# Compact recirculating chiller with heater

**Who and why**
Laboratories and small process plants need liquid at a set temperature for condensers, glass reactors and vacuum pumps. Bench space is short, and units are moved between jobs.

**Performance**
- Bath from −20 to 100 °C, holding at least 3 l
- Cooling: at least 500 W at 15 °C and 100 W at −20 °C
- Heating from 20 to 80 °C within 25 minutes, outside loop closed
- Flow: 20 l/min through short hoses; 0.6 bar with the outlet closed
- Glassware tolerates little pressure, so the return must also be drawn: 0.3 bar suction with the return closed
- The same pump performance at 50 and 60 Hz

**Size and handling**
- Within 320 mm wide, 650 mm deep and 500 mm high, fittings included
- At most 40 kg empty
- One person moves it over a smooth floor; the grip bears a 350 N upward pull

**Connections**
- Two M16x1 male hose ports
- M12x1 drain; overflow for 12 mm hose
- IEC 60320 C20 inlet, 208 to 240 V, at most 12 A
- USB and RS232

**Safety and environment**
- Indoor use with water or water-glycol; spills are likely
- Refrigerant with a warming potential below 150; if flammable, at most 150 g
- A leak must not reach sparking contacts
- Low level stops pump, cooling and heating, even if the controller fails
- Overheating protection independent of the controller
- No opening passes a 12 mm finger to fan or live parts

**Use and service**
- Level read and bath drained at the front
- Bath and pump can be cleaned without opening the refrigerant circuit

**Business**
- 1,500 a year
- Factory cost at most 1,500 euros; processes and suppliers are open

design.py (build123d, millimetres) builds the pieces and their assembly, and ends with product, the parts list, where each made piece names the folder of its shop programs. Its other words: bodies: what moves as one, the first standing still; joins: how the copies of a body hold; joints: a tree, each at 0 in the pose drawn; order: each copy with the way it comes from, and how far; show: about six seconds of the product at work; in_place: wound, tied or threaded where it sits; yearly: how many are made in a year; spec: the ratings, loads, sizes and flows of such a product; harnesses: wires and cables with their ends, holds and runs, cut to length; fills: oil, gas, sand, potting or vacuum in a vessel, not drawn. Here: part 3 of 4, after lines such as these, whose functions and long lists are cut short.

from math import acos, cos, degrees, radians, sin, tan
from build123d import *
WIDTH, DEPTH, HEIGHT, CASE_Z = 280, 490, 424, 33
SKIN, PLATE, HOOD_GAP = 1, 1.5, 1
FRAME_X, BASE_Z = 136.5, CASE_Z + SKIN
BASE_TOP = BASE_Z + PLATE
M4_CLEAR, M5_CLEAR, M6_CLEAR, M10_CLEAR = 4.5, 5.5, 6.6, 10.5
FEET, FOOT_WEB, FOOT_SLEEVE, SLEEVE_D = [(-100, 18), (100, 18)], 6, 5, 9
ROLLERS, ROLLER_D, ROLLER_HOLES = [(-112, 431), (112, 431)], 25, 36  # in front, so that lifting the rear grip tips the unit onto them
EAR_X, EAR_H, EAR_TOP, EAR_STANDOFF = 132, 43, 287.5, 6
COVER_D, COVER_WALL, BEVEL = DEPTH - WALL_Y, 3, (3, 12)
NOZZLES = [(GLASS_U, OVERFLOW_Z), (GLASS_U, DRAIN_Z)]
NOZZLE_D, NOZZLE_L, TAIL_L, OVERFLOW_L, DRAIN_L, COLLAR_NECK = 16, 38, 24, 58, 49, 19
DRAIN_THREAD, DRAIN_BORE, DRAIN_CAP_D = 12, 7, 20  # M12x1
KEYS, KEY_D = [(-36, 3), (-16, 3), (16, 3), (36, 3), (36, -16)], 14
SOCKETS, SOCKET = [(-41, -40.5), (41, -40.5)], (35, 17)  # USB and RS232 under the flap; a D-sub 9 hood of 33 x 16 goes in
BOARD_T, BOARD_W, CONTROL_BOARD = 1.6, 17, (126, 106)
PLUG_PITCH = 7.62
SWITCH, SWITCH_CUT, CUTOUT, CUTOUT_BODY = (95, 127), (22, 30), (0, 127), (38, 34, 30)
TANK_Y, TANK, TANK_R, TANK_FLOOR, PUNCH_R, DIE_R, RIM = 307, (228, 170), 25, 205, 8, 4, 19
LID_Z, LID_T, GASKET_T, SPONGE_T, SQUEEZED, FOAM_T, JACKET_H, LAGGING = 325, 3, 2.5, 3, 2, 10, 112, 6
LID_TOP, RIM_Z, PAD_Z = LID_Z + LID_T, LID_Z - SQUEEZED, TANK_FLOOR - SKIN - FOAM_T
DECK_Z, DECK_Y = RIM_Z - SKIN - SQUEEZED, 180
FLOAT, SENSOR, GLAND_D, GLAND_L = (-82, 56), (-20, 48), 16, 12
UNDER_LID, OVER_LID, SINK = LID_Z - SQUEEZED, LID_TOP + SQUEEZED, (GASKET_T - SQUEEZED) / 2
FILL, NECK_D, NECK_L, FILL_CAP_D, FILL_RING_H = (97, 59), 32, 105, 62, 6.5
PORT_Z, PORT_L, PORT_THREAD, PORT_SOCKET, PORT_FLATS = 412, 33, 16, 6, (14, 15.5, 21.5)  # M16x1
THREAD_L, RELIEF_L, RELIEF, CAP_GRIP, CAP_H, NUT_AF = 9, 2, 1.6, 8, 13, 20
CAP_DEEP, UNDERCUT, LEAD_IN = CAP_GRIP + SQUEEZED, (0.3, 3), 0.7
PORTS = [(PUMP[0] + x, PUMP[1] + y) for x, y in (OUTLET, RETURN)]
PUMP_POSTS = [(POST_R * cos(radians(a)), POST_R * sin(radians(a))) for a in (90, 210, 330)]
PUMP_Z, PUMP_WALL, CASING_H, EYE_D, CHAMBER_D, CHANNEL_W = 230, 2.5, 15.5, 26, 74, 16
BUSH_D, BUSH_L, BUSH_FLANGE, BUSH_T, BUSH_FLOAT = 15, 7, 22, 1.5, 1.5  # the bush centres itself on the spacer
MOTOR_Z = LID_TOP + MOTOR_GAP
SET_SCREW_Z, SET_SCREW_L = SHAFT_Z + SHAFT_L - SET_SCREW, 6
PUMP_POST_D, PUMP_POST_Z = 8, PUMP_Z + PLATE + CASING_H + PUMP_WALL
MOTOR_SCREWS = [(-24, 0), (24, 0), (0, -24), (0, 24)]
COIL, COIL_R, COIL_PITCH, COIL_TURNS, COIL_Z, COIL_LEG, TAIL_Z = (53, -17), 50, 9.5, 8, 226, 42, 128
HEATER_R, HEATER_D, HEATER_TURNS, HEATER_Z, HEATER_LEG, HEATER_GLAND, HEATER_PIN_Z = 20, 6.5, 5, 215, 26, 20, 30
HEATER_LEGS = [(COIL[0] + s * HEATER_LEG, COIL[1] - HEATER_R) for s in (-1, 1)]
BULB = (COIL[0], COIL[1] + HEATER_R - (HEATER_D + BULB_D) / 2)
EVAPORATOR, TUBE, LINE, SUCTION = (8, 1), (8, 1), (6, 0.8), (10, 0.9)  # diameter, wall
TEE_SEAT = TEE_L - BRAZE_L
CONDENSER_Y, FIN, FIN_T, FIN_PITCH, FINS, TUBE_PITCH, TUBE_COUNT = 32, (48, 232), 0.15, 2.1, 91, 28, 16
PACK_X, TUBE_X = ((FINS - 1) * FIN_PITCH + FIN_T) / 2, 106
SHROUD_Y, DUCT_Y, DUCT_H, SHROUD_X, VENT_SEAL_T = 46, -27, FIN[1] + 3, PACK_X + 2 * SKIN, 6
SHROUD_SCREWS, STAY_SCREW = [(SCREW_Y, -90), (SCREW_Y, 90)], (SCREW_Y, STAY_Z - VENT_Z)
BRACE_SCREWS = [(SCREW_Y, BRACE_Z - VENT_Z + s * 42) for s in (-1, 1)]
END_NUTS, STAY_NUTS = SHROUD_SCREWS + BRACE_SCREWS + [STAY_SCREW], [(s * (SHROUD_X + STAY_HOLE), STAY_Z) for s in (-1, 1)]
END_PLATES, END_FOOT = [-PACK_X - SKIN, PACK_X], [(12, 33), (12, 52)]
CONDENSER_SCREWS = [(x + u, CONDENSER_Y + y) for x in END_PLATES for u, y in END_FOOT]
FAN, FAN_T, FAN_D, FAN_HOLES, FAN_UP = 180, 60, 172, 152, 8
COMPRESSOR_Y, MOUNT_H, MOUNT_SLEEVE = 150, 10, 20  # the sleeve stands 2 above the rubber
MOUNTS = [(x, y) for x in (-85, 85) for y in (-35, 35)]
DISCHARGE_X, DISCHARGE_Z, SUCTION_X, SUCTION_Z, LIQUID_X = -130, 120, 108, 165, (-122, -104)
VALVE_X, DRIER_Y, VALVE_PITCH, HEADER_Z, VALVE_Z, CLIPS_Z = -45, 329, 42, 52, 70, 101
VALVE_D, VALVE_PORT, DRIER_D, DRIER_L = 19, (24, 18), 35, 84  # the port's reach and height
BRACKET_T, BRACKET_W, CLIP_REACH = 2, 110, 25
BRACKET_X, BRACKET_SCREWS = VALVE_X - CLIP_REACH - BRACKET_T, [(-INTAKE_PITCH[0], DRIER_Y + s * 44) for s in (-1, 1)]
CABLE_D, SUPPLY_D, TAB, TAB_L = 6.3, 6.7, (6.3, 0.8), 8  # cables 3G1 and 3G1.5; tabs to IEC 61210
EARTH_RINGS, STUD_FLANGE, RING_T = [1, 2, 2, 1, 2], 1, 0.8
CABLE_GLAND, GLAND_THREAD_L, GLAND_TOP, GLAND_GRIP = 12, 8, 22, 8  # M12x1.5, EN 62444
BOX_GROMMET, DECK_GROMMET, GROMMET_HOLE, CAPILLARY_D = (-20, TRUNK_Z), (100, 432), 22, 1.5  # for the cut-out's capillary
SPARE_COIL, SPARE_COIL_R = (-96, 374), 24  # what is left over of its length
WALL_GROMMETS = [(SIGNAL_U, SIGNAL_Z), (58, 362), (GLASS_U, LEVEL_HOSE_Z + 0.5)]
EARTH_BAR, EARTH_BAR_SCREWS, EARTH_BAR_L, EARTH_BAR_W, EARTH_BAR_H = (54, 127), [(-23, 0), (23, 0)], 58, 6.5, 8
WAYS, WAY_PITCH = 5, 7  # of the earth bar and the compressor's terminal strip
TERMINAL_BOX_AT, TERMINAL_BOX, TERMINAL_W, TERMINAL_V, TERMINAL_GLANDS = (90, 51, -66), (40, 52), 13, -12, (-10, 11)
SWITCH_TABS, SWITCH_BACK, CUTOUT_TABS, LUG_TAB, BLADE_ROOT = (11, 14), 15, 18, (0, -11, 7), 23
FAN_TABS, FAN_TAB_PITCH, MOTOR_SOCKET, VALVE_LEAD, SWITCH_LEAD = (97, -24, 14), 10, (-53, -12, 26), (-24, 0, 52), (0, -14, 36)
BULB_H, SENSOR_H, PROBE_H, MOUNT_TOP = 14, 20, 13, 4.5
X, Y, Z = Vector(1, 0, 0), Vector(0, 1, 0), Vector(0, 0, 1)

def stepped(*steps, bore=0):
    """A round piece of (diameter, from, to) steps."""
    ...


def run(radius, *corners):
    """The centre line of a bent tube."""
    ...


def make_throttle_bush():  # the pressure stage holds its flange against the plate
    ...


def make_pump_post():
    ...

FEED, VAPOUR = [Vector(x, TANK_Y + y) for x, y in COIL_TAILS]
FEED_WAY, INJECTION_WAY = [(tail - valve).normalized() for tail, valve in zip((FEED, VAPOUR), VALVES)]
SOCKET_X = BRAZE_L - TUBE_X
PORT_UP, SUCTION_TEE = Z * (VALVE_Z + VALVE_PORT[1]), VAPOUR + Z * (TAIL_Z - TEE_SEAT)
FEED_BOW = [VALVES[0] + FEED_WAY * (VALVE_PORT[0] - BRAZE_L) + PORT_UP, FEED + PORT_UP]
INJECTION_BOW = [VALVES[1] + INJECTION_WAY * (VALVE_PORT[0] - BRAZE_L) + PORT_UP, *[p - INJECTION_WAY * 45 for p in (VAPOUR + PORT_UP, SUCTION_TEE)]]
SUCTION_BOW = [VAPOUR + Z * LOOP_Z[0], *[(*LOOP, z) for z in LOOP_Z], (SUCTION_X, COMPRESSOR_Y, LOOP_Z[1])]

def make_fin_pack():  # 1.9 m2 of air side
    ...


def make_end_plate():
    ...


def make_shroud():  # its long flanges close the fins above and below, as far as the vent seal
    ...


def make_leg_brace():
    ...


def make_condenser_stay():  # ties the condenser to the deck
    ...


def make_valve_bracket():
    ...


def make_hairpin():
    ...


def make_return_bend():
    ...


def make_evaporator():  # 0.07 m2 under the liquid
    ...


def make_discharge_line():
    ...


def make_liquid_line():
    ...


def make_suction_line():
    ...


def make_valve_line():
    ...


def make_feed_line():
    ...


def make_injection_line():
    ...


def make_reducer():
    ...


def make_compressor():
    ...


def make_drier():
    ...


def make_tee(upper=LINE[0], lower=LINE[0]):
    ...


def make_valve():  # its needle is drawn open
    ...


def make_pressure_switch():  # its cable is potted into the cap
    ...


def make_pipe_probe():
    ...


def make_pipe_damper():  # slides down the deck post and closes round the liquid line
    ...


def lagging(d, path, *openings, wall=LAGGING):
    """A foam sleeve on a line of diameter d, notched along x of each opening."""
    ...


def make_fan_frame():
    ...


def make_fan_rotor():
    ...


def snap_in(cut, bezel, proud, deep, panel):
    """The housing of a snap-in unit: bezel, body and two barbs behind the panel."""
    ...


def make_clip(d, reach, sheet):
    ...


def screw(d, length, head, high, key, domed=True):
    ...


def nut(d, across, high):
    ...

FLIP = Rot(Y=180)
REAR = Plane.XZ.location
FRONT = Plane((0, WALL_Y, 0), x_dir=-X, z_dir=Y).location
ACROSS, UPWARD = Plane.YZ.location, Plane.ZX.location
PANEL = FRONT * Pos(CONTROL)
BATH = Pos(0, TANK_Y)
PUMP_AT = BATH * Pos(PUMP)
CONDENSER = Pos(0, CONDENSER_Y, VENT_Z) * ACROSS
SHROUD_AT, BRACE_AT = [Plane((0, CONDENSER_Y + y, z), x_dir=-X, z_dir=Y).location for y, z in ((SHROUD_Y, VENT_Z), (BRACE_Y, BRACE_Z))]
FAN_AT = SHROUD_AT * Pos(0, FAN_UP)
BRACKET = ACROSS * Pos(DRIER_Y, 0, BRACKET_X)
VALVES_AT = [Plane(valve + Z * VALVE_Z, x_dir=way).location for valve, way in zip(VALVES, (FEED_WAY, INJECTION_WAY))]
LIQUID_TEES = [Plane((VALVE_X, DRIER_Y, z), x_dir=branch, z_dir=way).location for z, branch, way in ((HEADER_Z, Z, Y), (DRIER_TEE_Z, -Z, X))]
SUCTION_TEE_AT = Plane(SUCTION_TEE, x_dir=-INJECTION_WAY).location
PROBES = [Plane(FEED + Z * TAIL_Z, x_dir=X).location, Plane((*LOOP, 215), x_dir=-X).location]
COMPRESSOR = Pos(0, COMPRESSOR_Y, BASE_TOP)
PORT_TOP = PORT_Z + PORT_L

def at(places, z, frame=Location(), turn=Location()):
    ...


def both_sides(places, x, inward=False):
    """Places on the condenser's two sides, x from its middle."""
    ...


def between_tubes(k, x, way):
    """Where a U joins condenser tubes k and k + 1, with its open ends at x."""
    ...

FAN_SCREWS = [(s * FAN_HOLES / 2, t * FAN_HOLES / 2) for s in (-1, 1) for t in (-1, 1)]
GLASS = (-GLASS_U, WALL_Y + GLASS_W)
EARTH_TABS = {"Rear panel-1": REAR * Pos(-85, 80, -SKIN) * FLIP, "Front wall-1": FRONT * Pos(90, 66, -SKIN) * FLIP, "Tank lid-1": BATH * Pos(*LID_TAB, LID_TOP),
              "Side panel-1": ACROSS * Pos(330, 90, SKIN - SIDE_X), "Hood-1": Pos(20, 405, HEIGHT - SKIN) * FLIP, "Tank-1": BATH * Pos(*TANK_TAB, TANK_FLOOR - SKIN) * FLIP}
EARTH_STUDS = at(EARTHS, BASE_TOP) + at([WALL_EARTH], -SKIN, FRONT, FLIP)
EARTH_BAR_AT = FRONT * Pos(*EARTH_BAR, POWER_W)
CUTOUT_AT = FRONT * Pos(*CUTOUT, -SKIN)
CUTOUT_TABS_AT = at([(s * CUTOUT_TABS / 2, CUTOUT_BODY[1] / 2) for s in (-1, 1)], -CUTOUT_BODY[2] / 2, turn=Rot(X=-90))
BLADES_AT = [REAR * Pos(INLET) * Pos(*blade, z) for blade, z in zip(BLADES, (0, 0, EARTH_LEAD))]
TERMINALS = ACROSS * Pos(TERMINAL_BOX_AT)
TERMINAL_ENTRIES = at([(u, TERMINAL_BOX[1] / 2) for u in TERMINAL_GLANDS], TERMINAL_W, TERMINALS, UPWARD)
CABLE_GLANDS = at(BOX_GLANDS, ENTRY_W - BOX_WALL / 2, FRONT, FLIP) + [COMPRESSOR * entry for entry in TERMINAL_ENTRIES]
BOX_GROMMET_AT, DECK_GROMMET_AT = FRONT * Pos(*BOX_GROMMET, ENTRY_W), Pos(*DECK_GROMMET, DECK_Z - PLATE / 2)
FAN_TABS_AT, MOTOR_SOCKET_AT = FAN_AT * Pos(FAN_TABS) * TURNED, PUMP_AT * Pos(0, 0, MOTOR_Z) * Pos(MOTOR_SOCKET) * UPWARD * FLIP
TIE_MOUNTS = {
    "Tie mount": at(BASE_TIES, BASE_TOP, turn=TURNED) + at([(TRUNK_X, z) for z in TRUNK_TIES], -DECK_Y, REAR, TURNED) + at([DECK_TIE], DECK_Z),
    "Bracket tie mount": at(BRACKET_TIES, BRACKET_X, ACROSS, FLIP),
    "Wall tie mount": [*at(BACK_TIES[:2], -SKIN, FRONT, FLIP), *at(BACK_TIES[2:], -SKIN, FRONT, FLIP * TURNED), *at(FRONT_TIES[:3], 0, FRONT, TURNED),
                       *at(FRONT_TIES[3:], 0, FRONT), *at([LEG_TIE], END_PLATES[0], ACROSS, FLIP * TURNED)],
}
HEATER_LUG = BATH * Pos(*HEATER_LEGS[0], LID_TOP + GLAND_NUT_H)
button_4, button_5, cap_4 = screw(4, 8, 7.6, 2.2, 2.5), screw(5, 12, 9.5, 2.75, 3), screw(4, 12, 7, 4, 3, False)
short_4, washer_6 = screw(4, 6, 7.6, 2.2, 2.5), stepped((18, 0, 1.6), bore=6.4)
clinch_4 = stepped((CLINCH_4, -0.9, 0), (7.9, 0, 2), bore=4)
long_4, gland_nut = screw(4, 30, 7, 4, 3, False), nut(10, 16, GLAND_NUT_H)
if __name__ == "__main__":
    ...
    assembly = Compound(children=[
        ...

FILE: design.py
        PUMP_AT * Pos(0, 0, PUMP_Z - BUSH_T) * make_throttle_bush(),  # Throttle bush-1
        *at(PUMP_POSTS, PUMP_POST_Z, PUMP_AT) * make_pump_post(),  # Pump post
        *at(PUMP_POSTS, LID_TOP, PUMP_AT) * cap_4,  # Pump screw
        *at(PUMP_POSTS, PUMP_Z - PUMP_WALL, PUMP_AT, FLIP) * long_4,  # Casing screw

        COMPRESSOR * make_compressor(),  # Compressor-1
        COMPRESSOR * TERMINALS * FLIP * snap_in((TERMINAL_BOX[0] - 4, TERMINAL_BOX[1] - 12), TERMINAL_BOX, 2, 6, 2),  # Terminal cover-1
        *at(MOUNTS, 0, COMPRESSOR) * stepped((6, 0, 30)),  # Mount stud
        *at(MOUNTS, 0, COMPRESSOR) * stepped((26, 0, MOUNT_H), (16, MOUNT_H, MOUNT_H + 3), (19, MOUNT_H + 3, 18), bore=SLEEVE_D + 1),  # Rubber mount
        *at(MOUNTS, 0, COMPRESSOR) * stepped((SLEEVE_D, 0, MOUNT_SLEEVE), bore=M6_CLEAR),  # Mount sleeve
        *at(MOUNTS, MOUNT_SLEEVE, COMPRESSOR) * washer_6,  # Mount washer
        *at(MOUNTS, MOUNT_SLEEVE + 1.6, COMPRESSOR) * (nut(6, 10, 5.2) + stepped((9, 5.2, 7), bore=6)),  # Mount nut
        CONDENSER * Pos(0, 0, -PACK_X) * make_fin_pack(),  # Fin pack-1
        *[CONDENSER * Pos(0, 0, x) for x in END_PLATES] * make_end_plate(),  # End plate
        *[between_tubes(k, -TUBE_X, 1) for k in range(0, TUBE_COUNT, 2)] * make_hairpin(),  # Hairpin
        *[between_tubes(k, SOCKET_X, -1) for k in range(1, TUBE_COUNT - 1, 2)] * make_return_bend(),  # Return bend
        *at(CONDENSER_SCREWS, BASE_TOP + SKIN) * clinch_4,  # Condenser nut
        *at(CONDENSER_SCREWS, BASE_Z, turn=FLIP) * short_4,  # Condenser screw
        SHROUD_AT * FLIP * make_shroud(),  # Shroud-1
        BRACE_AT * make_leg_brace(),  # Leg brace-1
        *both_sides(END_NUTS, PACK_X, inward=True) * clinch_4,  # Shroud nut
        *both_sides(SHROUD_SCREWS + BRACE_SCREWS, SHROUD_X) * short_4,  # Shroud screw
        *both_sides([STAY_SCREW], SHROUD_X) * make_condenser_stay(),  # Condenser stay
        *at(STAY_NUTS, -DECK_Y - PLATE, REAR, FLIP) * clinch_4,  # Stay nut
        *(both_sides([STAY_SCREW], SHROUD_X + PLATE) + at(STAY_NUTS, PLATE - DECK_Y, REAR)) * button_4,  # Stay screw
        FAN_AT * make_fan_frame(),  # Fan-1
        FAN_AT * make_fan_rotor(),  # Fan rotor-1
        *at(FAN_SCREWS, -SKIN, FAN_AT, FLIP) * clinch_4,  # Fan nut
        *at(FAN_SCREWS, FAN_T, FAN_AT) * screw(4, 65, 7, 4, 3, False),  # Fan screw
        make_discharge_line(),  # Discharge line-1
        make_liquid_line(),  # Liquid line-1
        make_pipe_damper(),  # Pipe damper-1
        *LIQUID_TEES * make_tee(),  # Liquid tee
        LIQUID_TEES[1] * make_pressure_switch(),  # Pressure switch-1
        Pos(VALVE_X, DRIER_Y, HEADER_Z + TEE_SEAT) * make_drier(),  # Filter drier-1
        *[Pos(VALVE_X, DRIER_Y, HEADER_Z) * Rot(Z=a) for a in (0, 180)] * make_valve_line(),  # Valve line
        *VALVES_AT * make_valve(),  # Expansion valve
        BRACKET * make_valve_bracket(),  # Valve bracket-1
        *at(BRACKET_SCREWS, BASE_TOP + BRACKET_T) * clinch_4,  # Bracket nut
        *at(BRACKET_SCREWS, BASE_Z, turn=FLIP) * button_4,  # Bracket screw
        *[BRACKET * Pos(s * VALVE_PITCH, CLIPS_Z, BRACKET_T) for s in (1, -1)] * make_clip(VALVE_D, CLIP_REACH, BRACKET_T),  # Valve clip
        BRACKET * Pos(0, CLIPS_Z, BRACKET_T) * make_clip(DRIER_D, CLIP_REACH, BRACKET_T),  # Drier clip-1
        make_feed_line(),  # Feed line-1
        make_injection_line(),  # Injection line-1
        Pos(FEED + Z * TAIL_Z) * make_reducer(),  # Reducer-1
        BATH * Pos(*COIL, COIL_Z) * Rot(Z=180) * make_evaporator(),  # Evaporator-1
        SUCTION_TEE_AT * make_tee(EVAPORATOR[0], SUCTION[0]),  # Suction tee-1
        make_suction_line(),  # Suction line-1
        *PROBES * make_pipe_probe(),  # Pipe probe
        lagging(EVAPORATOR[0], run(12, *FEED_BOW, FEED + Z * PAD_Z), PROBES[0]),  # Feed insulation-1
        lagging(LINE[0], run(12, *INJECTION_BOW, SUCTION_TEE - INJECTION_WAY * (SUCTION[0] / 2 + LAGGING))),  # Injection insulation-1
        lagging(SUCTION[0], run(20, VAPOUR + Z * PAD_Z, *SUCTION_BOW, (SUCTION_X, COMPRESSOR_Y, SUCTION_Z)), PROBES[1], SUCTION_TEE_AT),  # Suction insulation-1
    ])


# ---- Wiring

MAINS_COLOURS, VALVE_COLOURS = ("brown", "blue", "green-yellow"), "red orange yellow black grey"

EARTH_WIRE, HOT_EARTH_WIRE = "1.5 mm2 green-yellow", "1.5 mm2 silicone green-yellow"
SUPPLY_A, FAN_A, COMPRESSOR_A, PUMP_A, HEATER_A, VALVE_A = 8, 0.3, 2.3, 0.9, 4.5, (0.52, 0.26, 0.26, 0.26, 0.26)
CORES_PART = GLAND_THREAD_L + 5  # a cable's cores part this far behind its gland's seat
THROUGH_GLAND = CORES_PART + GLAND_TOP - GLAND_GRIP / 2


def end(copy, by, place, **more):
    """Wires leave along the place's z, and stand in a row along its x."""
    frame = Plane(place)
    return {"on": copy, "by": by, "at": frame.origin, "out": frame.z_dir, "row": frame.x_dir, **more}


def spade(copy, place, **more):
    """An insulated receptacle, pushed home on the tab whose root is at place."""
    return end(copy, "spade 6.3", place * Pos(0, 0, TAB_L - 2), **more)


def socket(board, ref, **more):
    return {"board": board + " board-1", "ref": ref, **more}


def mains_plug(ref, **more):
    return socket("Power", ref, by=f"pluggable {PLUG_PITCH} 2", keyed="coding keys in plug and header", **more)


def strip(place, along):
    return {"by": "strip", "at": place, "along": along}


def ring(stud, layer, out):
    frame = Plane(EARTH_STUDS[stud - 1]).offset(STUD_FLANGE + layer * RING_T)
    return {"on": f"Earth stud-{stud}", "by": "ring M4", "at": frame.origin, "out": out, "row": frame.z_dir}


def earth_way(k):
    return end("Earth bar-1", "ferrule", EARTH_BAR_AT * Pos(((WAYS + 1) / 2 - k) * WAY_PITCH, EARTH_BAR_W / 2, EARTH_BAR_H / 2) * UPWARD)


def compressor_ways(middle):
    return end("Compressor-1", "ferrule", COMPRESSOR * TERMINALS * Pos(middle * WAY_PITCH, TERMINAL_V, TERMINAL_W) * Rot(X=-90), pitch=WAY_PITCH)


def switch_poles(side, **more):
    return spade("Mains switch-1", FRONT * Pos(SWITCH) * Pos(0, side * SWITCH_TABS[1] / 2, COVER_D - SWITCH_BACK) * Rot(X=180), pitch=SWITCH_TABS[0], **more)


def tie(name, k, bundle, aside=0):
    frame = Plane(TIE_MOUNTS[name][k - 1] * Pos(0, aside, MOUNT_TOP + bundle / 2))
    return {"tie": f"{name}-{k}", "at": frame.origin, "along": frame.x_dir}


def gripped(copy, place):
    return {"by": copy, "at": place.position, "along": Plane(place).z_dir}


def gland(k):
    return gripped(f"Cable gland-{k}", CABLE_GLANDS[k - 1] * Pos(0, 0, GLAND_TOP - GLAND_GRIP / 2))


def behind_gland(k):
    frame = Plane(CABLE_GLANDS[k - 1]).offset(-CORES_PART)
    return strip(frame.origin, frame.z_dir)


def in_grommet(k, aside=0):
    return {"at": (FRONT * Pos(WALL_GROMMETS[k - 1]) * Pos(aside, 0)).position, "along": Y}


def covered(cover, *via):
    return {"via": via, "cover": cover}


def mains(live, amps):
    """Number, net, colour and current of live, neutral and earth."""
    return zip("123", (live, "N_MAINS" if live == "L_MAINS" else "N", "PE"), MAINS_COLOURS, (amps, amps, 0))


def cable(kind, name, live, amps, d=CABLE_D):
    return {"kind": kind, "d": d, "from": name, "to": name + " end", "cores": [[net, k, k, colour, load] for k, net, colour, load in mains(live, amps)]}


def cores(live, amps, size, jacket, *pins):
    return [[net, f"{jacket}.{k}", pin, f"{size} {colour}", load] for (k, net, colour, load), pin in zip(mains(live, amps), pins)]


def leads(start, plug, nets, size, colours, amps):
    return [[net, f"{start}.{k}", f"{plug}.{k}", f"{size} {colour}", load] for k, (net, colour, load) in enumerate(zip(nets.split(), colours.split(), amps), 1)]


def bond(panel, stud, *way, wire=EARTH_WIRE):
    """An earth wire from a stud to the tab that is welded to a panel."""
    copy = f"Earth tab-{list(EARTH_TABS).index(panel) + 1}"
    return {"name": panel[:-2] + " earth", "ends": {"stud": stud, "tab": spade(copy, EARTH_TABS[panel] * Pos(0, 0, 1))},
            "runs": [["stud", *way, "tab"]], "wires": [["PE", "stud.1", "tab.1", wire]]}


def bath_lead(copy, place, plug, aside, slack, nets, colours, amps):
    """A sensor's own pair, sleeved from the lid to the front wall and twisted behind the cover."""
    return {"name": copy[:-2], "ends": {"sensor": end(copy, "lead", BATH * place), "plug": plug},
            "holds": {"wall": tie("Wall tie mount", 3, 3, aside), "grommet": in_grommet(2, aside)},
            "runs": [covered("white sleeve", "sensor", 145, "wall", 38, "grommet"), covered("twisted", "grommet", 95, slack, "plug")],
            "wires": leads("sensor", "plug", nets, "AWG24 PTFE", colours, [amps] * 2)}


INLET_TABS = [place * Pos(0, 0, -BLADE_ROOT) * FLIP for place in BLADES_AT]
LOADS = ("fan", "compressor", "pump", "heater")
SPARE_TURN = [(FRONT * Pos(*SPARE_COIL, -SKIN - MOUNT_TOP - 1) * Rot(Z=angle) * Pos(SPARE_COIL_R, 0)).position for angle in (90, 180, 270)]
# What ends on the cover, a panel or the hood is long enough to be plugged while that piece is held off.
HARNESSES = [
    # inlet to switch; its earth core ties the box's earth bar to the base
    {"name": "Supply",
     "ends": {"live": spade("Inlet blade-1", INLET_TABS[0]), "neutral": spade("Inlet blade-2", INLET_TABS[1]), "stud": ring(2, 0, Y),
              "supply end": strip(tie("Tie mount", 1, SUPPLY_D)["at"] - Y * 40, Y), "supply": behind_gland(1),
              "switch": switch_poles(-1, fitted_in_place=True), "bar": earth_way(1)},
     "holds": {"gland": gland(1), "bracket": tie("Bracket tie mount", 2, SUPPLY_D), "base": tie("Tie mount", 1, SUPPLY_D), "leg": tie("Wall tie mount", 10, 7),
               "fork": {"at": (-105, 64, 146), "along": (0, -2, -1)}},
     "runs": [["supply", THROUGH_GLAND, "gland", 92, "bracket", 150, (-104, 262, 105), "base", 40, "supply end", 90, (-122, 140, 62), "stud"],
              covered("sleeve", "supply end", 120, (-114, 115, 48), "leg", 100, (-106, 96, 135), (-106, 86, 158), "fork"), ["fork", 27, "live"], ["fork", 26, "neutral"],
              ["supply", 105, (-85, 435, 119), (-60, 440, 119), (-78, 447, 119), "switch"], ["supply", 120, (-112, 440, 135), (-108, 442, 150), (-78, 434, 153), "bar"]],
     "cables": [cable("3x1.5 cable", "supply", "L_MAINS", SUPPLY_A, SUPPLY_D)],
     "wires": [*cores("L_MAINS", SUPPLY_A, "1.5 mm2", "supply end", "live.1", "neutral.1", "stud.1"),
               *cores("L_MAINS", SUPPLY_A, "1.5 mm2", "supply", "switch.1", "switch.2", "bar.1")]},
    {"name": "Switch", "ends": {"switch": switch_poles(1), "J1": mains_plug("J1")}, "runs": [["switch", 130, (-85, 446, 145), (-68, 466, 168), (-90, 468, 198), "J1"]],
     "wires": leads("switch", "J1", "L_IN N", "1.5 mm2", "brown blue", [SUPPLY_A] * 2)},
    # one sheathed cable and one gland to each load, behind the board's 10 A fuse; the cut-out breaks the heater's live core
    {"name": "Loads",
     "ends": {**{name: behind_gland(k) for k, name in enumerate(LOADS, 2)}, **{f"bar{k}": earth_way(k) for k in range(2, 6)},
              **{f"J{k}": mains_plug(f"J{k}", fitted_in_place=True) for k in range(2, 6)},
              "cutout in": spade("Thermal cutout-1", CUTOUT_AT * CUTOUT_TABS_AT[0]), "cutout out": spade("Thermal cutout-1", CUTOUT_AT * CUTOUT_TABS_AT[1], fitted_in_place=True),
              "fan end": strip((FAN_TABS_AT * Pos(0, 0, 43)).position, Y), "fan tabs": spade("Fan-1", FAN_TABS_AT, pitch=FAN_TAB_PITCH),
              "compressor end": behind_gland(6), "terminals": compressor_ways(-1),
              "pump end": strip((MOTOR_SOCKET_AT * Pos(0, 0, 33)).position, Y), "motor": end("Pump motor-1", "Mini-Fit 1x3", MOTOR_SOCKET_AT),
              "heater end": strip((COIL[0], 222, 370), (0, 1, 1)), "sheath": spade("Heater lug-1", HEATER_LUG * Pos(LUG_TAB)),
              **{name: spade("Heater-1", place) for name, place in zip(("heater L", "heater N"), at(HEATER_LEGS, UNDER_LID + HEATER_PIN_Z, BATH))}},
     "holds": {**{f"g{k}": gland(k) for k in range(2, 7)}, "bracket": tie("Bracket tie mount", 1, 15), "tongue": tie("Tie mount", 3, 13),
               "flange": tie("Tie mount", 4, 12), "deck": tie("Tie mount", 5, CABLE_D)},
     "runs": [["J5", 92, "fan", THROUGH_GLAND, "g2", 93, "bracket"], ["fan", 100, (-96, 446, 160), (-70, 440, 156), "bar2"],
              ["J2", 85, "compressor", THROUGH_GLAND, "g3", 87, "bracket"], ["compressor", 90, (-72, 452, 166), (-60, 438, 158), "bar3"],
              ["J3", 78, "pump", THROUGH_GLAND, "g4", 95, "bracket"], ["pump", 85, (-48, 454, 160), "bar4"],
              ["J4", 75, "heater", THROUGH_GLAND, "g5", 114, "bracket"], ["heater", 85, (-28, 451, 163), (-39, 438, 156), "bar5"],
              ["J4", 58, "cutout in"], ["heater", 38, "cutout out"],
              ["bracket", 110, "g6", THROUGH_GLAND, "compressor end", 21, "terminals"],  # its arch lets the compressor rock on its mounts
              covered("ties", "bracket", 185, (-88, 230, 172), (-90, 190, 192), "tongue"),
              ["tongue", 58, "fan end", 26, "fan tabs"], ["tongue", 64, "flange", 120, "pump end", 23, "motor"],
              ["flange", 125, (-55, 182, 345), "deck", 81, "heater end", 80, "sheath"], ["heater end", 70, "heater L"], ["heater end", 70, "heater N"]],
     "cables": [cable("3x1 cable", "fan", "L", FAN_A), cable("3x1 cable", "compressor", "L_COOL", COMPRESSOR_A), cable("3x1 cable", "pump", "L_PUMP", PUMP_A),
                cable("3x1 silicone cable", "heater", "L_HEATER", HEATER_A)],
     "wires": [*cores("L", FAN_A, "1 mm2", "fan", "J5.1", "J5.2", "bar2.1"), *cores("L", FAN_A, "1 mm2", "fan end", "fan tabs.1", "fan tabs.2", "fan tabs.3"),
               *cores("L_COOL", COMPRESSOR_A, "1 mm2", "compressor", "J2.1", "J2.2", "bar3.1"),
               *cores("L_COOL", COMPRESSOR_A, "1 mm2", "compressor end", "terminals.3", "terminals.2", "terminals.1"),
               *cores("L_PUMP", PUMP_A, "1 mm2", "pump", "J3.1", "J3.2", "bar4.1"), *cores("L_PUMP", PUMP_A, "1 mm2", "pump end", "motor.1", "motor.2", "motor.3"),
               ["L_HEAT", "J4.1", "cutout in.1", "1 mm2 brown", HEATER_A], *cores("L_HEATER", HEATER_A, "1 mm2 silicone", "heater", "cutout out.1", "J4.2", "bar5.1"),
               *cores("L_HEATER", HEATER_A, "1 mm2 silicone", "heater end", "heater L.1", "heater N.1", "sheath.1")]},
    # in series with the compressor's live, at the last two ways of its terminal strip
    {"name": "Pressure switch",
     "ends": {"switch": end("Pressure switch-1", "lead", LIQUID_TEES[1] * Pos(SWITCH_LEAD) * UPWARD * FLIP), "jacket": behind_gland(7), "terminals": compressor_ways(1.5)},
     "holds": {"gland": gland(7)}, "runs": [["switch", 118, (-35, 270, 168), "gland", THROUGH_GLAND, "jacket", 21, "terminals"]],
     "cables": [{"kind": "2x1 cable", "d": CABLE_D, "from": "switch", "to": "jacket",
                 "cores": [["L_COOL", "1", "1", "brown", COMPRESSOR_A], ["L_MOTOR", "2", "2", "black", COMPRESSOR_A]]}],
     "wires": leads("jacket", "terminals", "L_COOL L_MOTOR", "1 mm2", "brown black", [COMPRESSOR_A] * 2)},
    {"name": "Inlet earth", "ends": {"stud": ring(1, 0, -Y), "inlet": spade("Inlet blade-3", INLET_TABS[2])},
     "runs": [["stud", 150, (-114, 38, 55), (-108, 40, 90), (-106, 54, 118), "inlet"]], "wires": [["PE", "stud.1", "inlet.1", EARTH_WIRE]]},
    bond("Rear panel-1", ring(2, 1, -Y), 150, (-126, 58, 50), (-95, 44, 58), (-74, 40, 74)),
    bond("Tank-1", ring(3, 0, -Y), 170, (-122, 250, 70), (-110, 268, 160), wire=HOT_EARTH_WIRE),
    bond("Side panel-1", ring(3, 1, Y), 150, (-120, 320, 50), (-108, 355, 64), (-108, 338, 88)),
    bond("Front wall-1", ring(4, 0, Y), 75),
    bond("Tank lid-1", ring(5, 0, -Z), 110, wire=HOT_EARTH_WIRE),
    bond("Hood-1", ring(5, 1, -X), 200, (-5, 445, 362), (-20, 415, 358), (10, 402, 375)),
    # low voltage, sleeved where it passes the power board's mains side
    {"name": "Link", "ends": {"power": socket("Power", "J6"), "control": socket("Control", "J1")}, "holds": {"sleeve end": {"at": (-22, 467, 296), "along": Z}},
     "runs": [covered("sleeve", "power", 115, (-55, 455, 268), (-45, 470, 252), (-24, 470, 268), "sleeve end"), ["sleeve end", 32, "control"]],
     "wires": leads("power", "control", "+12V GND SAFE COOL PUMP HEAT", "AWG24", "red black orange white grey violet", (1.2, 1.2, 0.08, 0.01, 0.01, 0.01))},
    bath_lead("Temperature sensor-1", Pos(*SENSOR, OVER_LID + SENSOR_H), socket("Control", "J2", keyed="label"), -1.5, (-28, 467, 345), "RTD_P RTD_N", "red white", 0.004),
    bath_lead("Level switch-1", Pos(*FLOAT, UNDER_LID + GLAND_L), socket("Control", "J3", fitted_in_place=True), 1.5, (-74, 467, 335), "+12V SAFE", "red orange", 0.08),
    # the units' own leads; the suction probe's follows the lagging, and so moves with the line's vibration loop
    {"name": "Valves and probes",
     "ends": {**{f"valve{k}": end(f"Expansion valve-{k}", "lead", place * Pos(VALVE_LEAD) * ACROSS * FLIP) for k, place in enumerate(VALVES_AT, 1)},
              **{f"probe{k}": end(f"Pipe probe-{k}", "lead", place * ACROSS * Pos(0, 0, PROBE_H)) for k, place in enumerate(PROBES, 1)},
              **{ref: socket("Control", ref, keyed="label") for ref in ("J4", "J9", "J10", "J11")}},
     "holds": {"bracket": tie("Bracket tie mount", 3, 5), "base": tie("Tie mount", 2, 3), "grommet": in_grommet(1),
               **{f"w{k}": tie("Wall tie mount", k, 6.5) for k in (1, 2, 6, 7, 8, 9)},
               "s1": {"tie": "Suction insulation-1", "at": (101.5, 94, 150), "along": Z}, "s2": {"tie": "Suction insulation-1", "at": (108, 170, 87.5), "along": (-1, 13, 0)},
               "s3": {"tie": "Suction insulation-1", "at": (98, 299.5, 87.5), "along": (-1, 13, 0)}},
     "runs": [covered("sleeve", "valve2", 95, "bracket", 130, "w1", 66, "w2", 56, "grommet", 48, "w6", 101, "w7", 101, "w8", 76, "w9"),
              covered("sleeve", "valve1", 120, (-86, 402, 92), "w1"), covered("sleeve", "probe1", 145, (45, 348, 90), "base"),
              covered("sleeve", "probe2", 75, "s1", 121, "s2", 130, "s3", 145, (72, 340, 72), "base", 55, "grommet"),
              ["w9", 128, (-25, 468, 378), (-58, 468, 402), (-76, 468, 404), "J10"], ["w9", 145, (-25, 468, 384), (-72, 468, 409), (-94, 468, 404), "J11"],
              covered("twisted", "w9", 122, (-45, 471, 350), (-62, 467, 325), "J4"), covered("twisted", "w9", 132, (-50, 471, 353), (-76, 467, 328), "J9")],
     "wires": [*leads("valve1", "J10", "+12V M5 M6 M7 M8", "AWG24", VALVE_COLOURS, VALVE_A), *leads("valve2", "J11", "+12V M1 M2 M3 M4", "AWG24", VALVE_COLOURS, VALVE_A),
               *leads("probe1", "J4", "NTC1 GND", "AWG26", "white black", [0.001] * 2), *leads("probe2", "J9", "NTC2 GND", "AWG26", "violet black", [0.001] * 2)]},
    # the cut-out's capillary carries no current; its two spare turns let the lid be lifted
    {"name": "Capillary",
     "ends": {"head": end("Thermal cutout-1", "lead", CUTOUT_AT * Pos(0, 0, -CUTOUT_BODY[2]) * FLIP), "bulb": end("Cutout bulb-1", "lead", BATH * Pos(*BULB, OVER_LID + BULB_H))},
     "holds": {"box": gripped("Box grommet-1", BOX_GROMMET_AT), "wall": tie("Wall tie mount", 4, 2), "deck": gripped("Deck grommet-1", DECK_GROMMET_AT),
               **{f"turn{k}": tie("Wall tie mount", 5, 2, 2 * k - 2) for k in range(3)}},
     "runs": [["head", 54, "box", 150, (45, 396, 180), "wall", 85, "deck", 75, "turn0", 150, *SPARE_TURN, "turn1", 150, *SPARE_TURN, "turn2", 196, (60, 400, 395), "bulb"]],
     "cables": [{"kind": "grey sleeved capillary tube", "d": CAPILLARY_D, "from": "head", "to": "bulb"}]},
]
HARNESSES = [{"after": "Edge strip-3"} | harness for harness in HARNESSES]


# ---- Product

STAINLESS, HARDENED = "stainless steel 304", "stainless steel 420"


def made(material, finish, *names):
    return {name: {"folder": name.lower().replace(" ", "_"), "material": material, "finish": finish} for name in names}


def standard(size, *names, material=STAINLESS):
    return {name: {"bought": size, "material": material, "finish": "stainless steel"} for name in names}


def unit(kind, material, finish, grams, *names, **more):
    return {name: {"bought": kind, "material": material, "finish": finish, "grams": grams, **more} for name in names}


def thread(d, pitch, z0, z1, male=True, place=(0, 0)):
    return {"male": male, "d": d, "pitch": pitch, "from": [*place, z0], "to": [*place, z1]}


def each(name, count, first=1):
    return [f"{name}-{k}" for k in range(first, first + count)]


def joined(how, host, *copies):
    return [[copy, host, how] for copy in copies]


def put(way, travel, *copies):
    return {"put": list(copies), "from": list(way), "travel": travel}


def sidle(first, then, *copies):
    return {"put": list(copies), "path": [list(first), list(then)]}


def group(name, first, *steps):
    return {"group": name, "steps": [{"put": [first]}, *steps]}


def joint(name, kind, place, axis, **more):
    return {"name": name, "type": kind, "on": "frame", "moves": name, "at": list(place.position), "axis": list(axis), **more}


FAN_UNIT, MOTOR_UNIT = "axial fan 180 x 60, 230 V 55 W, 550 m3/h", "EC motor with built-in drive, 230 V 50/60 Hz, 120 W, held at 2800 rpm, class F, with thermal protector sealed and approved for R290"
INLET_UNIT, SWITCH_UNIT = "snap-in mains inlet IEC 60320 C20, 250 V 16 A", "sealed snap-in two-pole rocker switch 250 V 16 A"
KEY_UNIT, LEVEL_UNIT, CASTOR_UNIT = "tactile switch 12 x 12 with round cap", "float switch with reed contact 48 V 1 A, M10x1", "fixed castor, wheel 25, 25 kg"
PIECES = {
    **made(STAINLESS, "stainless steel", "Base", "Rear panel", "Front wall", "Hood", "Side panel", "Handle ear", "Deck", "Overflow nozzle", "Drain nozzle",
           "Drain cap", "Port", "Cap nut", "Tank", "Tank lid", "Tank stub", "Standpipe", "Fill neck", "Riser", "Return pipe", "Pump plate", "Pump shaft",
           "Impeller spacer", "Pump post", "Evaporator"),
    **made("galvanised steel DX51D", "zinc steel", "End plate", "Shroud", "Leg brace", "Condenser stay", "Valve bracket"),
    **made("aluminium 6061-T6", "aluminium", "Handle bar", "Deck post"),
    **made("aluminium 3003-H14", "black anodised aluminium", "Fin pack"),
    **made("copper", "copper", "Hairpin", "Return bend", "Discharge line", "Liquid line", "Valve line", "Feed line", "Injection line", "Suction line", "Reducer"),
    **made("PC-ABS V0", "#4b4f4e plastic", "Front cover", "Mains box"),
    **made("PET", "clear", "Key foil"),
    **made("PTFE", "white plastic", "Throttle bush"),
    **made("TPE", "#a9aed0 plastic", "Socket flap"),
    **made("PP", "black plastic", "Fill cap"),
    **made("PP", "#dcdcdc plastic", "Glass cap"),
    **made("PPS-GF40", "#5a4632 plastic", "Pump casing", "Suction cover", "Suction casing", "Impeller", "Suction impeller"),
    **made("rubber EPDM", "black rubber", "Collar", "Fill ring"),
    **made("rubber EPDM", "#8e9394 plastic", "Foot"),
    **made("rubber FKM", "black rubber", "Gland seal", "Port seal", "Drain seal"),
    **made("foam", "black foam", "Foam jacket", "Foam pad", "Lid foam", "Gasket", "Box gasket", "Vent seal"),  # closed-cell EPDM, which bears the hot bath
    **made("borosilicate glass 3.3", "clear", "Sight glass"),
    **made("FR4", "green plastic", "Control board", "Power board"),
    **standard("ISO7380 M4x8", "Hood screw", "Roller screw", "Cover screw", "Box screw", "Stay screw", "Bracket screw"),
    **standard("ISO7380 M4x6", "Ear screw", "Deck screw", "Condenser screw", "Shroud screw"),
    **standard("ISO7380 M5x12", "Bar screw", "Post screw", "Impeller screw"),
    **standard("ISO7380 M6x16", "Foot screw"),
    **standard("ISO4762 M4x12", "Lid screw", "Pump screw"),
    **standard("ISO4762 M4x30", "Motor screw", "Casing screw"),
    **standard("ISO4762 M4x65", "Fan screw"),
    **standard("TAPPING 2.9x6.5", "Power screw"),
    **standard("TAPPING 2.9x9.5", "Control screw"),
    **standard("TAPPING 2.9x13", "Earth bar screw"),
    **unit("cone-point set screw ISO 4027 M4x6", STAINLESS, "stainless steel", 0.4, "Set screw", threads=[thread(4, 0.7, 0, 2 - SET_SCREW_L)]),
    # clinch nuts must be harder than the 304 sheet that takes them
    **standard("CLINCH M4", "Roller nut", "Deck nut", "Lid nut", "Condenser nut", "Shroud nut", "Fan nut", "Box nut", "Stay nut", "Bracket nut", material=HARDENED),
    **standard("CLINCH M6", "Foot nut", material=HARDENED),
    **unit("projection-weld standoff M4 x 5", STAINLESS, "stainless steel", 3, "Ear standoff", threads=[thread(4, 0.7, EAR_STANDOFF, 0, False)]),
    **unit("earthing weld stud M4x12 with contact flange", STAINLESS, "stainless steel", 1.6, "Earth stud", threads=[thread(4, 0.7, 1, 12)]),
    **unit("weld stud ISO 13918 PT M6x30", STAINLESS, "stainless steel", 6, "Mount stud", threads=[thread(6, 1, 1, 30)]),
    **standard("ISO4032 M4", "Earth nut"),
    **standard("ISO7040 M6", "Mount nut"),
    **standard("ISO4035 M10x1", "Gland nut", "Lug nut", "Cutout nut"),
    "Cover insert": {"bought": "INSERT M4x8"},
    **unit("blind rivet nut M4, flat head", STAINLESS, "stainless steel", 1.5, "Rivet nut", threads=[thread(4, 0.7, HOOD_GAP, -8, False)]),
    **unit("thick washer DIN 7349 M5", STAINLESS, "stainless steel", 2.5, "Impeller washer"),
    **unit("large washer ISO 7093 M6", STAINLESS, "stainless steel", 3, "Mount washer", "Foot washer"),
    **unit("toothed lock washer DIN 6797 M4", STAINLESS, "stainless steel", 0.2, "Earth washer"),
    **unit("compressor grommet", "rubber NR", "black rubber", 7, "Rubber mount"),
    **unit("spacer sleeve 9 x 20", "mild steel S235", "zinc steel", 4, "Mount sleeve"),
    **unit("spacer sleeve 9 x 5", STAINLESS, "stainless steel", 1, "Foot sleeve"),
    **unit("spacer sleeve 7 x 5", STAINLESS, "stainless steel", 1, "Lid spacer"),
    **unit("V-ring for a 16 shaft", "rubber FKM", "black rubber", 0.6, "Shaft seal"),
    **unit("ring terminal M10", "copper", "tin", 2, "Heater lug"),
    **unit("insulating spacer 10 x 20", "PPS-GF40", "#5a4632 plastic", 2, "Motor spacer"),
    **unit("terminal boot", "silicone", "red rubber", 1, "Heater boot"),
    **unit("binding wire 0.6", STAINLESS, "stainless steel", 0.1, "Bulb tie"),
    **unit("weld-on earth tab 6.3", STAINLESS, "stainless steel", 0.7, "Earth tab"),
    **unit("push-in cable tie mount for 1.5 sheet", "PA6", "white plastic", 0.5, "Tie mount"),
    **unit("push-in cable tie mount for 2 sheet", "PA6", "white plastic", 0.5, "Bracket tie mount"),
    **unit("push-in cable tie mount for 1 sheet", "PA6", "white plastic", 0.5, "Wall tie mount"),
    **unit("cable gland M12x1.5, clamps 3.5 to 7, IP68", "PA6 V0", "grey plastic", 3, "Cable gland", threads=[thread(CABLE_GLAND, 1.5, 0, -GLAND_THREAD_L)]),
    **unit("lock nut M12x1.5 for a cable gland", "PA6 V0", "grey plastic", 1, "Cable gland nut", threads=[thread(CABLE_GLAND, 1.5, 0, 5, False)]),
    **unit("earth terminal bar, five screw ways to 4 mm2", "brass CW617N", "brass", 18, "Earth bar"),
    **unit("self-adhesive edge protection strip for 1 sheet, 80 long", "rubber EPDM", "black rubber", 1.5, "Edge strip"),
    **unit("snap-on lid of the terminal box", "PA6 V0", "black plastic", 8, "Terminal cover"),
    **unit("membrane grommet for a 22 hole, sheet to 1.5", "rubber NBR", "black rubber", 2, "Grommet"),
    **unit("slit capillary grommet for a 22 hole, wall 2.5", "rubber NBR", "black rubber", 4, "Box grommet"),
    **unit("slit capillary grommet for a 22 hole, sheet 1.5", "rubber NBR", "black rubber", 4, "Deck grommet"),
    **unit("slit rubber pipe spacer 12 / 6", "rubber NBR", "black rubber", 9, "Pipe damper"),
    **unit("push-in pipe clip 12", "PA6", "black plastic", 2, "Glass clip"),
    **unit("push-in pipe clip 19", "PA6", "black plastic", 2, "Valve clip", flexible=True),
    **unit("push-in pipe clip 35", "PA6", "black plastic", 2, "Drier clip", flexible=True),
    **unit("fluororubber elbow hose 12 x 2", "rubber FKM", "black rubber", 20, "Level hose", "Overflow hose", "Drain hose"),
    **{name + " insulation": {"bought": f"closed-cell foam pipe insulation {size}", "material": "foam", "finish": "black foam", "grams": grams}
       for name, size, grams in (("Suction", "10 x 6", 14), ("Feed", "8 x 6", 3), ("Injection", "6 x 6", 3), ("Pipe", "15 x 6", 2), ("Neck", "32 x 6", 4),
                                 ("Level", "16 x 4, 95 long", 2), ("Drain", "16 x 4, 210 long", 4))},
    **unit("stepless hose clamp 16", STAINLESS, "stainless steel", 2, "Hose clamp", flexible=True),
    **unit(CASTOR_UNIT, "mild steel S235", "blackened steel", 30, "Roller fork"),
    **unit(CASTOR_UNIT, "PA6", "black plastic", 8, "Roller"),
    **unit(INLET_UNIT, "PA6 V0", "black plastic", 12, "Mains inlet"),
    **unit(INLET_UNIT, "brass C260", "nickel", 2, "Inlet blade"),
    **unit(SWITCH_UNIT, "PA6 V0", "black plastic", 7, "Mains switch", "Rocker"),
    **unit(KEY_UNIT, "PA6", "black plastic", 1, "Key switch"),
    **unit(KEY_UNIT, "ABS", "#dcdcdc plastic", 1, "Key"),
    **unit("OLED display module 256 x 64, 5 V 0.5 W", "glass", "black plastic", 25, "Display"),
    **unit("self-adhesive foam pad 6 x 8 x 9", "foam", "black foam", 0.1, "Display pad"),
    **unit(FAN_UNIT, "aluminium A380", "black paint", 900, "Fan"),
    **unit(FAN_UNIT, "PA6-GF30", "black plastic", 300, "Fan rotor"),
    **unit(MOTOR_UNIT, "aluminium A380", "black paint", 1300, "Pump motor", threads=[thread(4, 0.7, 0, 12, False, p) for p in MOTOR_SCREWS]),
    **unit(MOTOR_UNIT, STAINLESS, "stainless steel", 20, "Motor shaft"),
    **unit("hermetic compressor R290, 7.5 cm3, 230 V 350 W, with starter and overload sealed and approved for R290", "mild steel S235", "black paint", 9500, "Compressor",
           threads=[thread(CABLE_GLAND, 1.5, z, z - 5, False, (x, y)) for x, y, z in (entry.position for entry in TERMINAL_ENTRIES)]),
    **unit("receiver drier, 45 cm3, 10 g molecular sieve", "copper", "copper", 90, "Filter drier"),
    **unit("stepper expansion valve, 3 g/s of R290, 12 V 6 W", "brass CW617N", "brass", 150, "Expansion valve"),
    **unit("brazing tee 6", "copper", "copper", 7, "Liquid tee"),
    **unit("reducing brazing tee 10 x 6 x 8", "copper", "copper", 14, "Suction tee"),
    **unit("clip-on NTC temperature sensor for a 10 pipe", STAINLESS, "stainless steel", 3, "Pipe probe"),
    **unit("hermetic high-pressure switch 23 bar, 250 V 6 A, with 6 brazing tail", "brass CW617N", "brass", 30, "Pressure switch"),
    **unit("tubular immersion heater 230 V 1000 W", STAINLESS, "stainless steel", 220, "Heater",
           threads=[thread(10, 1, UNDER_LID - HEATER_Z, UNDER_LID - HEATER_Z + HEATER_GLAND, place=(s * HEATER_LEG, -HEATER_R)) for s in (-1, 1)]),
    **unit("adjustable thermal cut-out (capillary safety thermostat) 250 V 16 A, M10x1, capillary 870 long", STAINLESS, "stainless steel", 60, "Thermal cutout", threads=[thread(10, 1, 0, 8)]),
    **unit("sensing phial on the cut-out's capillary, gland M10x1", STAINLESS, "stainless steel", 25, "Cutout bulb", threads=[thread(10, 1, 0, -GLAND_L)]),
    **unit("Pt100 probe, M10x1", STAINLESS, "stainless steel", 25, "Temperature sensor", threads=[thread(10, 1, 0, -GLAND_L)]),
    **unit(LEVEL_UNIT, STAINLESS, "stainless steel", 25, "Level switch", threads=[thread(10, 1, 0, GLAND_L)]),
    **unit(LEVEL_UNIT, STAINLESS, "stainless steel", 9, "Float"),
}
for name, cut in {"Port": thread(PORT_THREAD, 1, PORT_L, PORT_L - THREAD_L), "Cap nut": thread(PORT_THREAD, 1, 0, CAP_DEEP - UNDERCUT[1], False),
                  "Drain nozzle": thread(DRAIN_THREAD, 1, DRAIN_L, DRAIN_L - THREAD_L), "Drain cap": thread(DRAIN_THREAD, 1, 0, CAP_DEEP - UNDERCUT[1], False)}.items():
    PIECES[name]["threads"] = [cut]
PIECES["Hairpin"]["set"] = True

KEY_NAMES = ["up key", "down key", "set key", "escape key", "start key"]
UNSCREWS = {"pitch": 1, "range": [0, 360 * CAP_GRIP], "comes_out": True}
IMMERSED = ["Heater-1", "Level switch-1", "Temperature sensor-1", "Cutout bulb-1"]
IMPELLERS = ["Impeller-1", "Suction impeller-1"]
HOSES = ["Level hose-1", "Overflow hose-1", "Drain hose-1"]
HOSE_TAILS = ["Tank stub-1", "Standpipe-1", "Tank stub-2", "Sight glass-1", "Overflow nozzle-1", "Drain nozzle-1"]
LAGGED = {"Suction insulation-1": "Suction line-1", "Feed insulation-1": "Evaporator-1", "Injection insulation-1": "Injection line-1",
          "Level insulation-1": "Level hose-1", "Drain insulation-1": "Drain hose-1"}
SLEEVED = {"Pipe insulation-1": "Port-1", "Pipe insulation-2": "Port-2", "Neck insulation-1": "Fill neck-1"}
CLIPPED = {"Valve clip-1": "Expansion valve-1", "Valve clip-2": "Expansion valve-2", "Drier clip-1": "Filter drier-1"}
OUT_MOUTH, RETURN_MOUTH = [[x, TANK_Y + y, PORT_TOP - 4] for x, y in PORTS]
IN_TANK = [20, TANK_Y + 60, TANK_FLOOR + 40]

product = {
    "name": "Compact recirculating chiller",
    "yearly": 1500,
    "pieces": PIECES,
    "bodies": {
        "frame": ["Base-1"],
        "pump": ["Motor shaft-1", "Pump shaft-1", "Set screw-1", "Shaft seal-1", *IMPELLERS, "Impeller spacer-1", "Impeller washer-1", "Impeller screw-1"],
        "fan": ["Fan rotor-1"], "float": ["Float-1"], "rocker": ["Rocker-1"], "left roller": ["Roller-1"], "right roller": ["Roller-2"],
        "fill cap": ["Fill cap-1"], "glass cap": ["Glass cap-1"], "drain cap": ["Drain cap-1", "Drain seal-1"],
        "outlet cap": ["Cap nut-1", "Port seal-1"], "return cap": ["Cap nut-2", "Port seal-2"], "socket flap": ["Socket flap-1"],
        **{name: [key] for name, key in zip(KEY_NAMES, each("Key", 5))},
    },
    "joints": [
        joint("pump", "hinge", PUMP_AT * Pos(0, 0, MOTOR_Z), Z),
        joint("fan", "hinge", FAN_AT * Pos(0, 0, FAN_T / 2), Y),
        joint("float", "slide", BATH * Pos(*FLOAT, LID_Z - 40), Z, range=[0, 10], holds_by="load"),
        joint("rocker", "hinge", FRONT * Pos(*SWITCH, COVER_D), X, range=[0, 20], holds_by=["Rocker-1", "Mains switch-1"]),
        *[joint(name, "hinge", place, X) for name, place in zip(("left roller", "right roller"), at(ROLLERS, ROLLER_D / 2))],
        joint("fill cap", "slide", BATH * Pos(*FILL, HEIGHT), Z, range=[0, 40], loose=True),
        joint("glass cap", "slide", Pos(*GLASS, HEIGHT), Z, range=[0, 25], loose=True),
        joint("socket flap", "slide", PANEL * Pos(0, SOCKETS[0][1], COVER_D), Y, range=[0, 20], loose=True),  # pulls off past its soft beads
        joint("drain cap", "screw", FRONT * Pos(*NOZZLES[1], DRAIN_L), Y, **UNSCREWS),
        *[joint(name, "screw", place, Z, **UNSCREWS) for name, place in zip(("outlet cap", "return cap"), at(PORTS, PORT_TOP, BATH))],
        *[joint(name, "slide", place, -Y, range=[0, 0.5]) for name, place in zip(KEY_NAMES, at(KEYS, BOARD_W, PANEL))],
    ],
    "joins": [
        *joined("press", "Base-1", *each("Roller nut", 4), *each("Foot nut", 2)),
        *joined("snap", "Base-1", *each("Tie mount", 2)), *joined("snap", "Deck-1", *each("Tie mount", 3, 3)), *joined("snap", "Valve bracket-1", *each("Bracket tie mount", 3)),
        *joined("snap", "Front wall-1", *each("Wall tie mount", 9)), ["Wall tie mount-10", "End plate-1", "snap"],
        *joined("glue", "Front wall-1", *each("Edge strip", 3)), ["Terminal cover-1", "Compressor-1", "snap"],
        *joined("crimp", "Side panel-1", *each("Rivet nut", 2, 11)),
        *joined("crimp", "Rear panel-1", *(REAR_NUTS := [f"Rivet nut-{k}" for k in (1, 2, 5, 8, 10)])),
        *joined("crimp", "Front wall-1", *(FRONT_NUTS := [f"Rivet nut-{k}" for k in (3, 4, 6, 7, 9)])),
        # the grommets hold by their grooves
        *joined("press", "Front wall-1", *each("Deck nut", 2), *each("Box nut", 4), *each("Grommet", 3)), ["Glass clip-1", "Front wall-1", "snap"],
        *joined("press", "Deck-1", *each("Lid nut", 10), *each("Stay nut", 2), "Deck grommet-1"),
        ["Box grommet-1", "Mains box-1", "press"], *joined("press", "Heater-1", *each("Heater boot", 2)),
        *joined("press", "Pipe damper-1", "Deck post-1", "Liquid line-1"),
        *joined("press", "Valve bracket-1", *each("Bracket nut", 2)), *joined("snap", "Valve bracket-1", *CLIPPED), *[[*both, "clamp"] for both in CLIPPED.items()],
        ["Pipe probe-1", "Reducer-1", "clamp"], ["Pipe probe-2", "Suction line-1", "clamp"],
        *joined("press", "Shroud-1", *each("Fan nut", 4)),
        *joined("press", "End plate-1", *each("Shroud nut", 5), *each("Condenser nut", 2)),
        *joined("press", "End plate-2", *each("Shroud nut", 5, 6), *each("Condenser nut", 2, 3)),
        *joined("press", "Front cover-1", *each("Cover insert", 4)),  # knurled and set hot
        ["Shaft seal-1", "Pump shaft-1", "press"], *joined("tie", "Bulb tie-1", "Heater-1", "Cutout bulb-1"),
        *[[*both, "press"] for both in zip(each("Collar", 4) + ["Fill ring-1"], HOSE_TAILS[4:] + each("Port", 2) + ["Fill neck-1"])],
        ["Mains inlet-1", "Rear panel-1", "snap"], ["Mains switch-1", "Front cover-1", "snap"], ["Glass clip-1", "Sight glass-1", "clamp"],
        *[[*both, "press"] for both in zip(2 * HOSES, HOSE_TAILS)], *[[*both, "clamp"] for both in zip(each("Hose clamp", 6), 2 * HOSES)],
        ["Key foil-1", "Front cover-1", "glue"], ["Display pad-1", "Control board-1", "glue"],
        ["Drain seal-1", "Drain cap-1", "glue"], ["Port seal-1", "Cap nut-1", "glue"], ["Port seal-2", "Cap nut-2", "glue"],
        *joined("glue", "Tank-1", "Foam jacket-1", "Foam pad-1"), ["Lid foam-1", "Tank lid-1", "glue"], ["Vent seal-1", "Rear panel-1", "glue"],
        *[[*both, "glue"] for both in (LAGGED | SLEEVED).items()],
        *joined("solder", "Control board-1", "Display-1", *each("Key switch", 5)),
        # thread-locking compound
        *joined("glue", "Pump shaft-1", "Set screw-1", "Impeller screw-1"), *joined("glue", "Pump motor-1", *each("Motor screw", 4)),
        *joined("glue", "Handle bar-1", *each("Bar screw", 2)),
        *[[*both, "glue"] for both in zip(each("Pump screw", 3) + each("Casing screw", 3) + each("Fan screw", 4), 2 * each("Pump post", 3) + each("Fan nut", 4))],
        *[[*both, "glue"] for both in zip(each("Gland nut", 5), ["Heater-1", *IMMERSED])],
        # stud and projection welds
        *[[*both, "weld"] for both in zip(each("Earth tab", 6), EARTH_TABS)], ["Earth stud-5", "Front wall-1", "weld"],
        *joined("weld", "Base-1", *each("Mount stud", 4), *each("Earth stud", 4)), *joined("weld", "Rear panel-1", *each("Ear standoff", 8)),
        # TIG welds
        *joined("weld", "Tank-1", *HOSE_TAILS[:3], "Evaporator-1"),
        *joined("weld", "Front wall-1", *HOSE_TAILS[4:]),
        *joined("weld", "Tank lid-1", "Fill neck-1", "Riser-1", "Return pipe-1"),
        ["Port-1", "Riser-1", "weld"], ["Port-2", "Return pipe-1", "weld"],
        # the hairpins are expanded from inside into fins and end plates
        *[join for host in ("Fin pack-1", *each("End plate", 2)) for join in joined("crimp", host, *each("Hairpin", 8))],
        # silver brazed by torch, not soft soldered
        *[[f"Return bend-{k}", hairpin, "solder"] for k in range(1, 8) for hairpin in each("Hairpin", 2, k)],
        *joined("solder", "Discharge line-1", "Compressor-1", "Hairpin-1"), ["Liquid line-1", "Hairpin-8", "solder"],
        *joined("solder", "Liquid tee-2", "Liquid line-1", "Pressure switch-1", "Filter drier-1"),
        *joined("solder", "Liquid tee-1", "Filter drier-1", *each("Valve line", 2)),
        *joined("solder", "Expansion valve-1", "Valve line-1", "Feed line-1"), *joined("solder", "Expansion valve-2", "Valve line-2", "Injection line-1"),

        *joined("solder", "Reducer-1", "Feed line-1", "Evaporator-1"),
        *joined("solder", "Suction tee-1", "Evaporator-1", "Injection line-1", "Suction line-1"), ["Suction line-1", "Compressor-1", "solder"],
    ],
    "harnesses": HARNESSES,
    "order": [
        group("fan", "Shroud-1", put(-Y, 80, *each("Fan nut", 4)), put(Y, 20, "Fan-1", "Fan rotor-1"), put(Y, 60, *each("Fan screw", 4))),
        *[group(f"end {k + 1}", f"End plate-{k + 1}", put(way, 8, *each("Shroud nut", 5, 1 + 5 * k)), put(Z, 8, *each("Condenser nut", 2, 1 + 2 * k))) for k, way in enumerate((X, -X))],
        group("condenser", "Fin pack-1", put(-X, 30, "@end 1"), put(X, 30, "@end 2"), put(X, 240, *each("Hairpin", 8)), put(-X, 30, *each("Return bend", 7)),
              put(Y, 90, "@fan"), put(-Y, 60, "Leg brace-1"), put(-X, 15, *each("Shroud screw", 4)), put(X, 15, *each("Shroud screw", 4, 5))),
        group("bracket", "Valve bracket-1", put(Z, 8, *each("Bracket nut", 2)), put(X, 15, *CLIPPED)),
        group("valves", "Liquid tee-1", put(Y, 20, "Valve line-1"), put(-Y, 20, "Valve line-2"), put(Z, 20, *each("Expansion valve", 2)),
              put(FEED_WAY, 20, "Feed line-1"), put(Z, 20, "Reducer-1"), put(INJECTION_WAY, 20, "Injection line-1"), put(INJECTION_WAY, 20, "Suction tee-1"),
              put(Z, 100, "Filter drier-1"), put(Z, 20, "Liquid tee-2"), sidle(X * 8.5, Z * 30, "Pressure switch-1"), put(-X, 50, "@bracket")),
        {"group": "drive", "steps": [{"put": ["Pump motor-1", "Motor shaft-1"]}, put(-Z, 30, "Pump shaft-1"), put(X, 10, "Set screw-1")]},
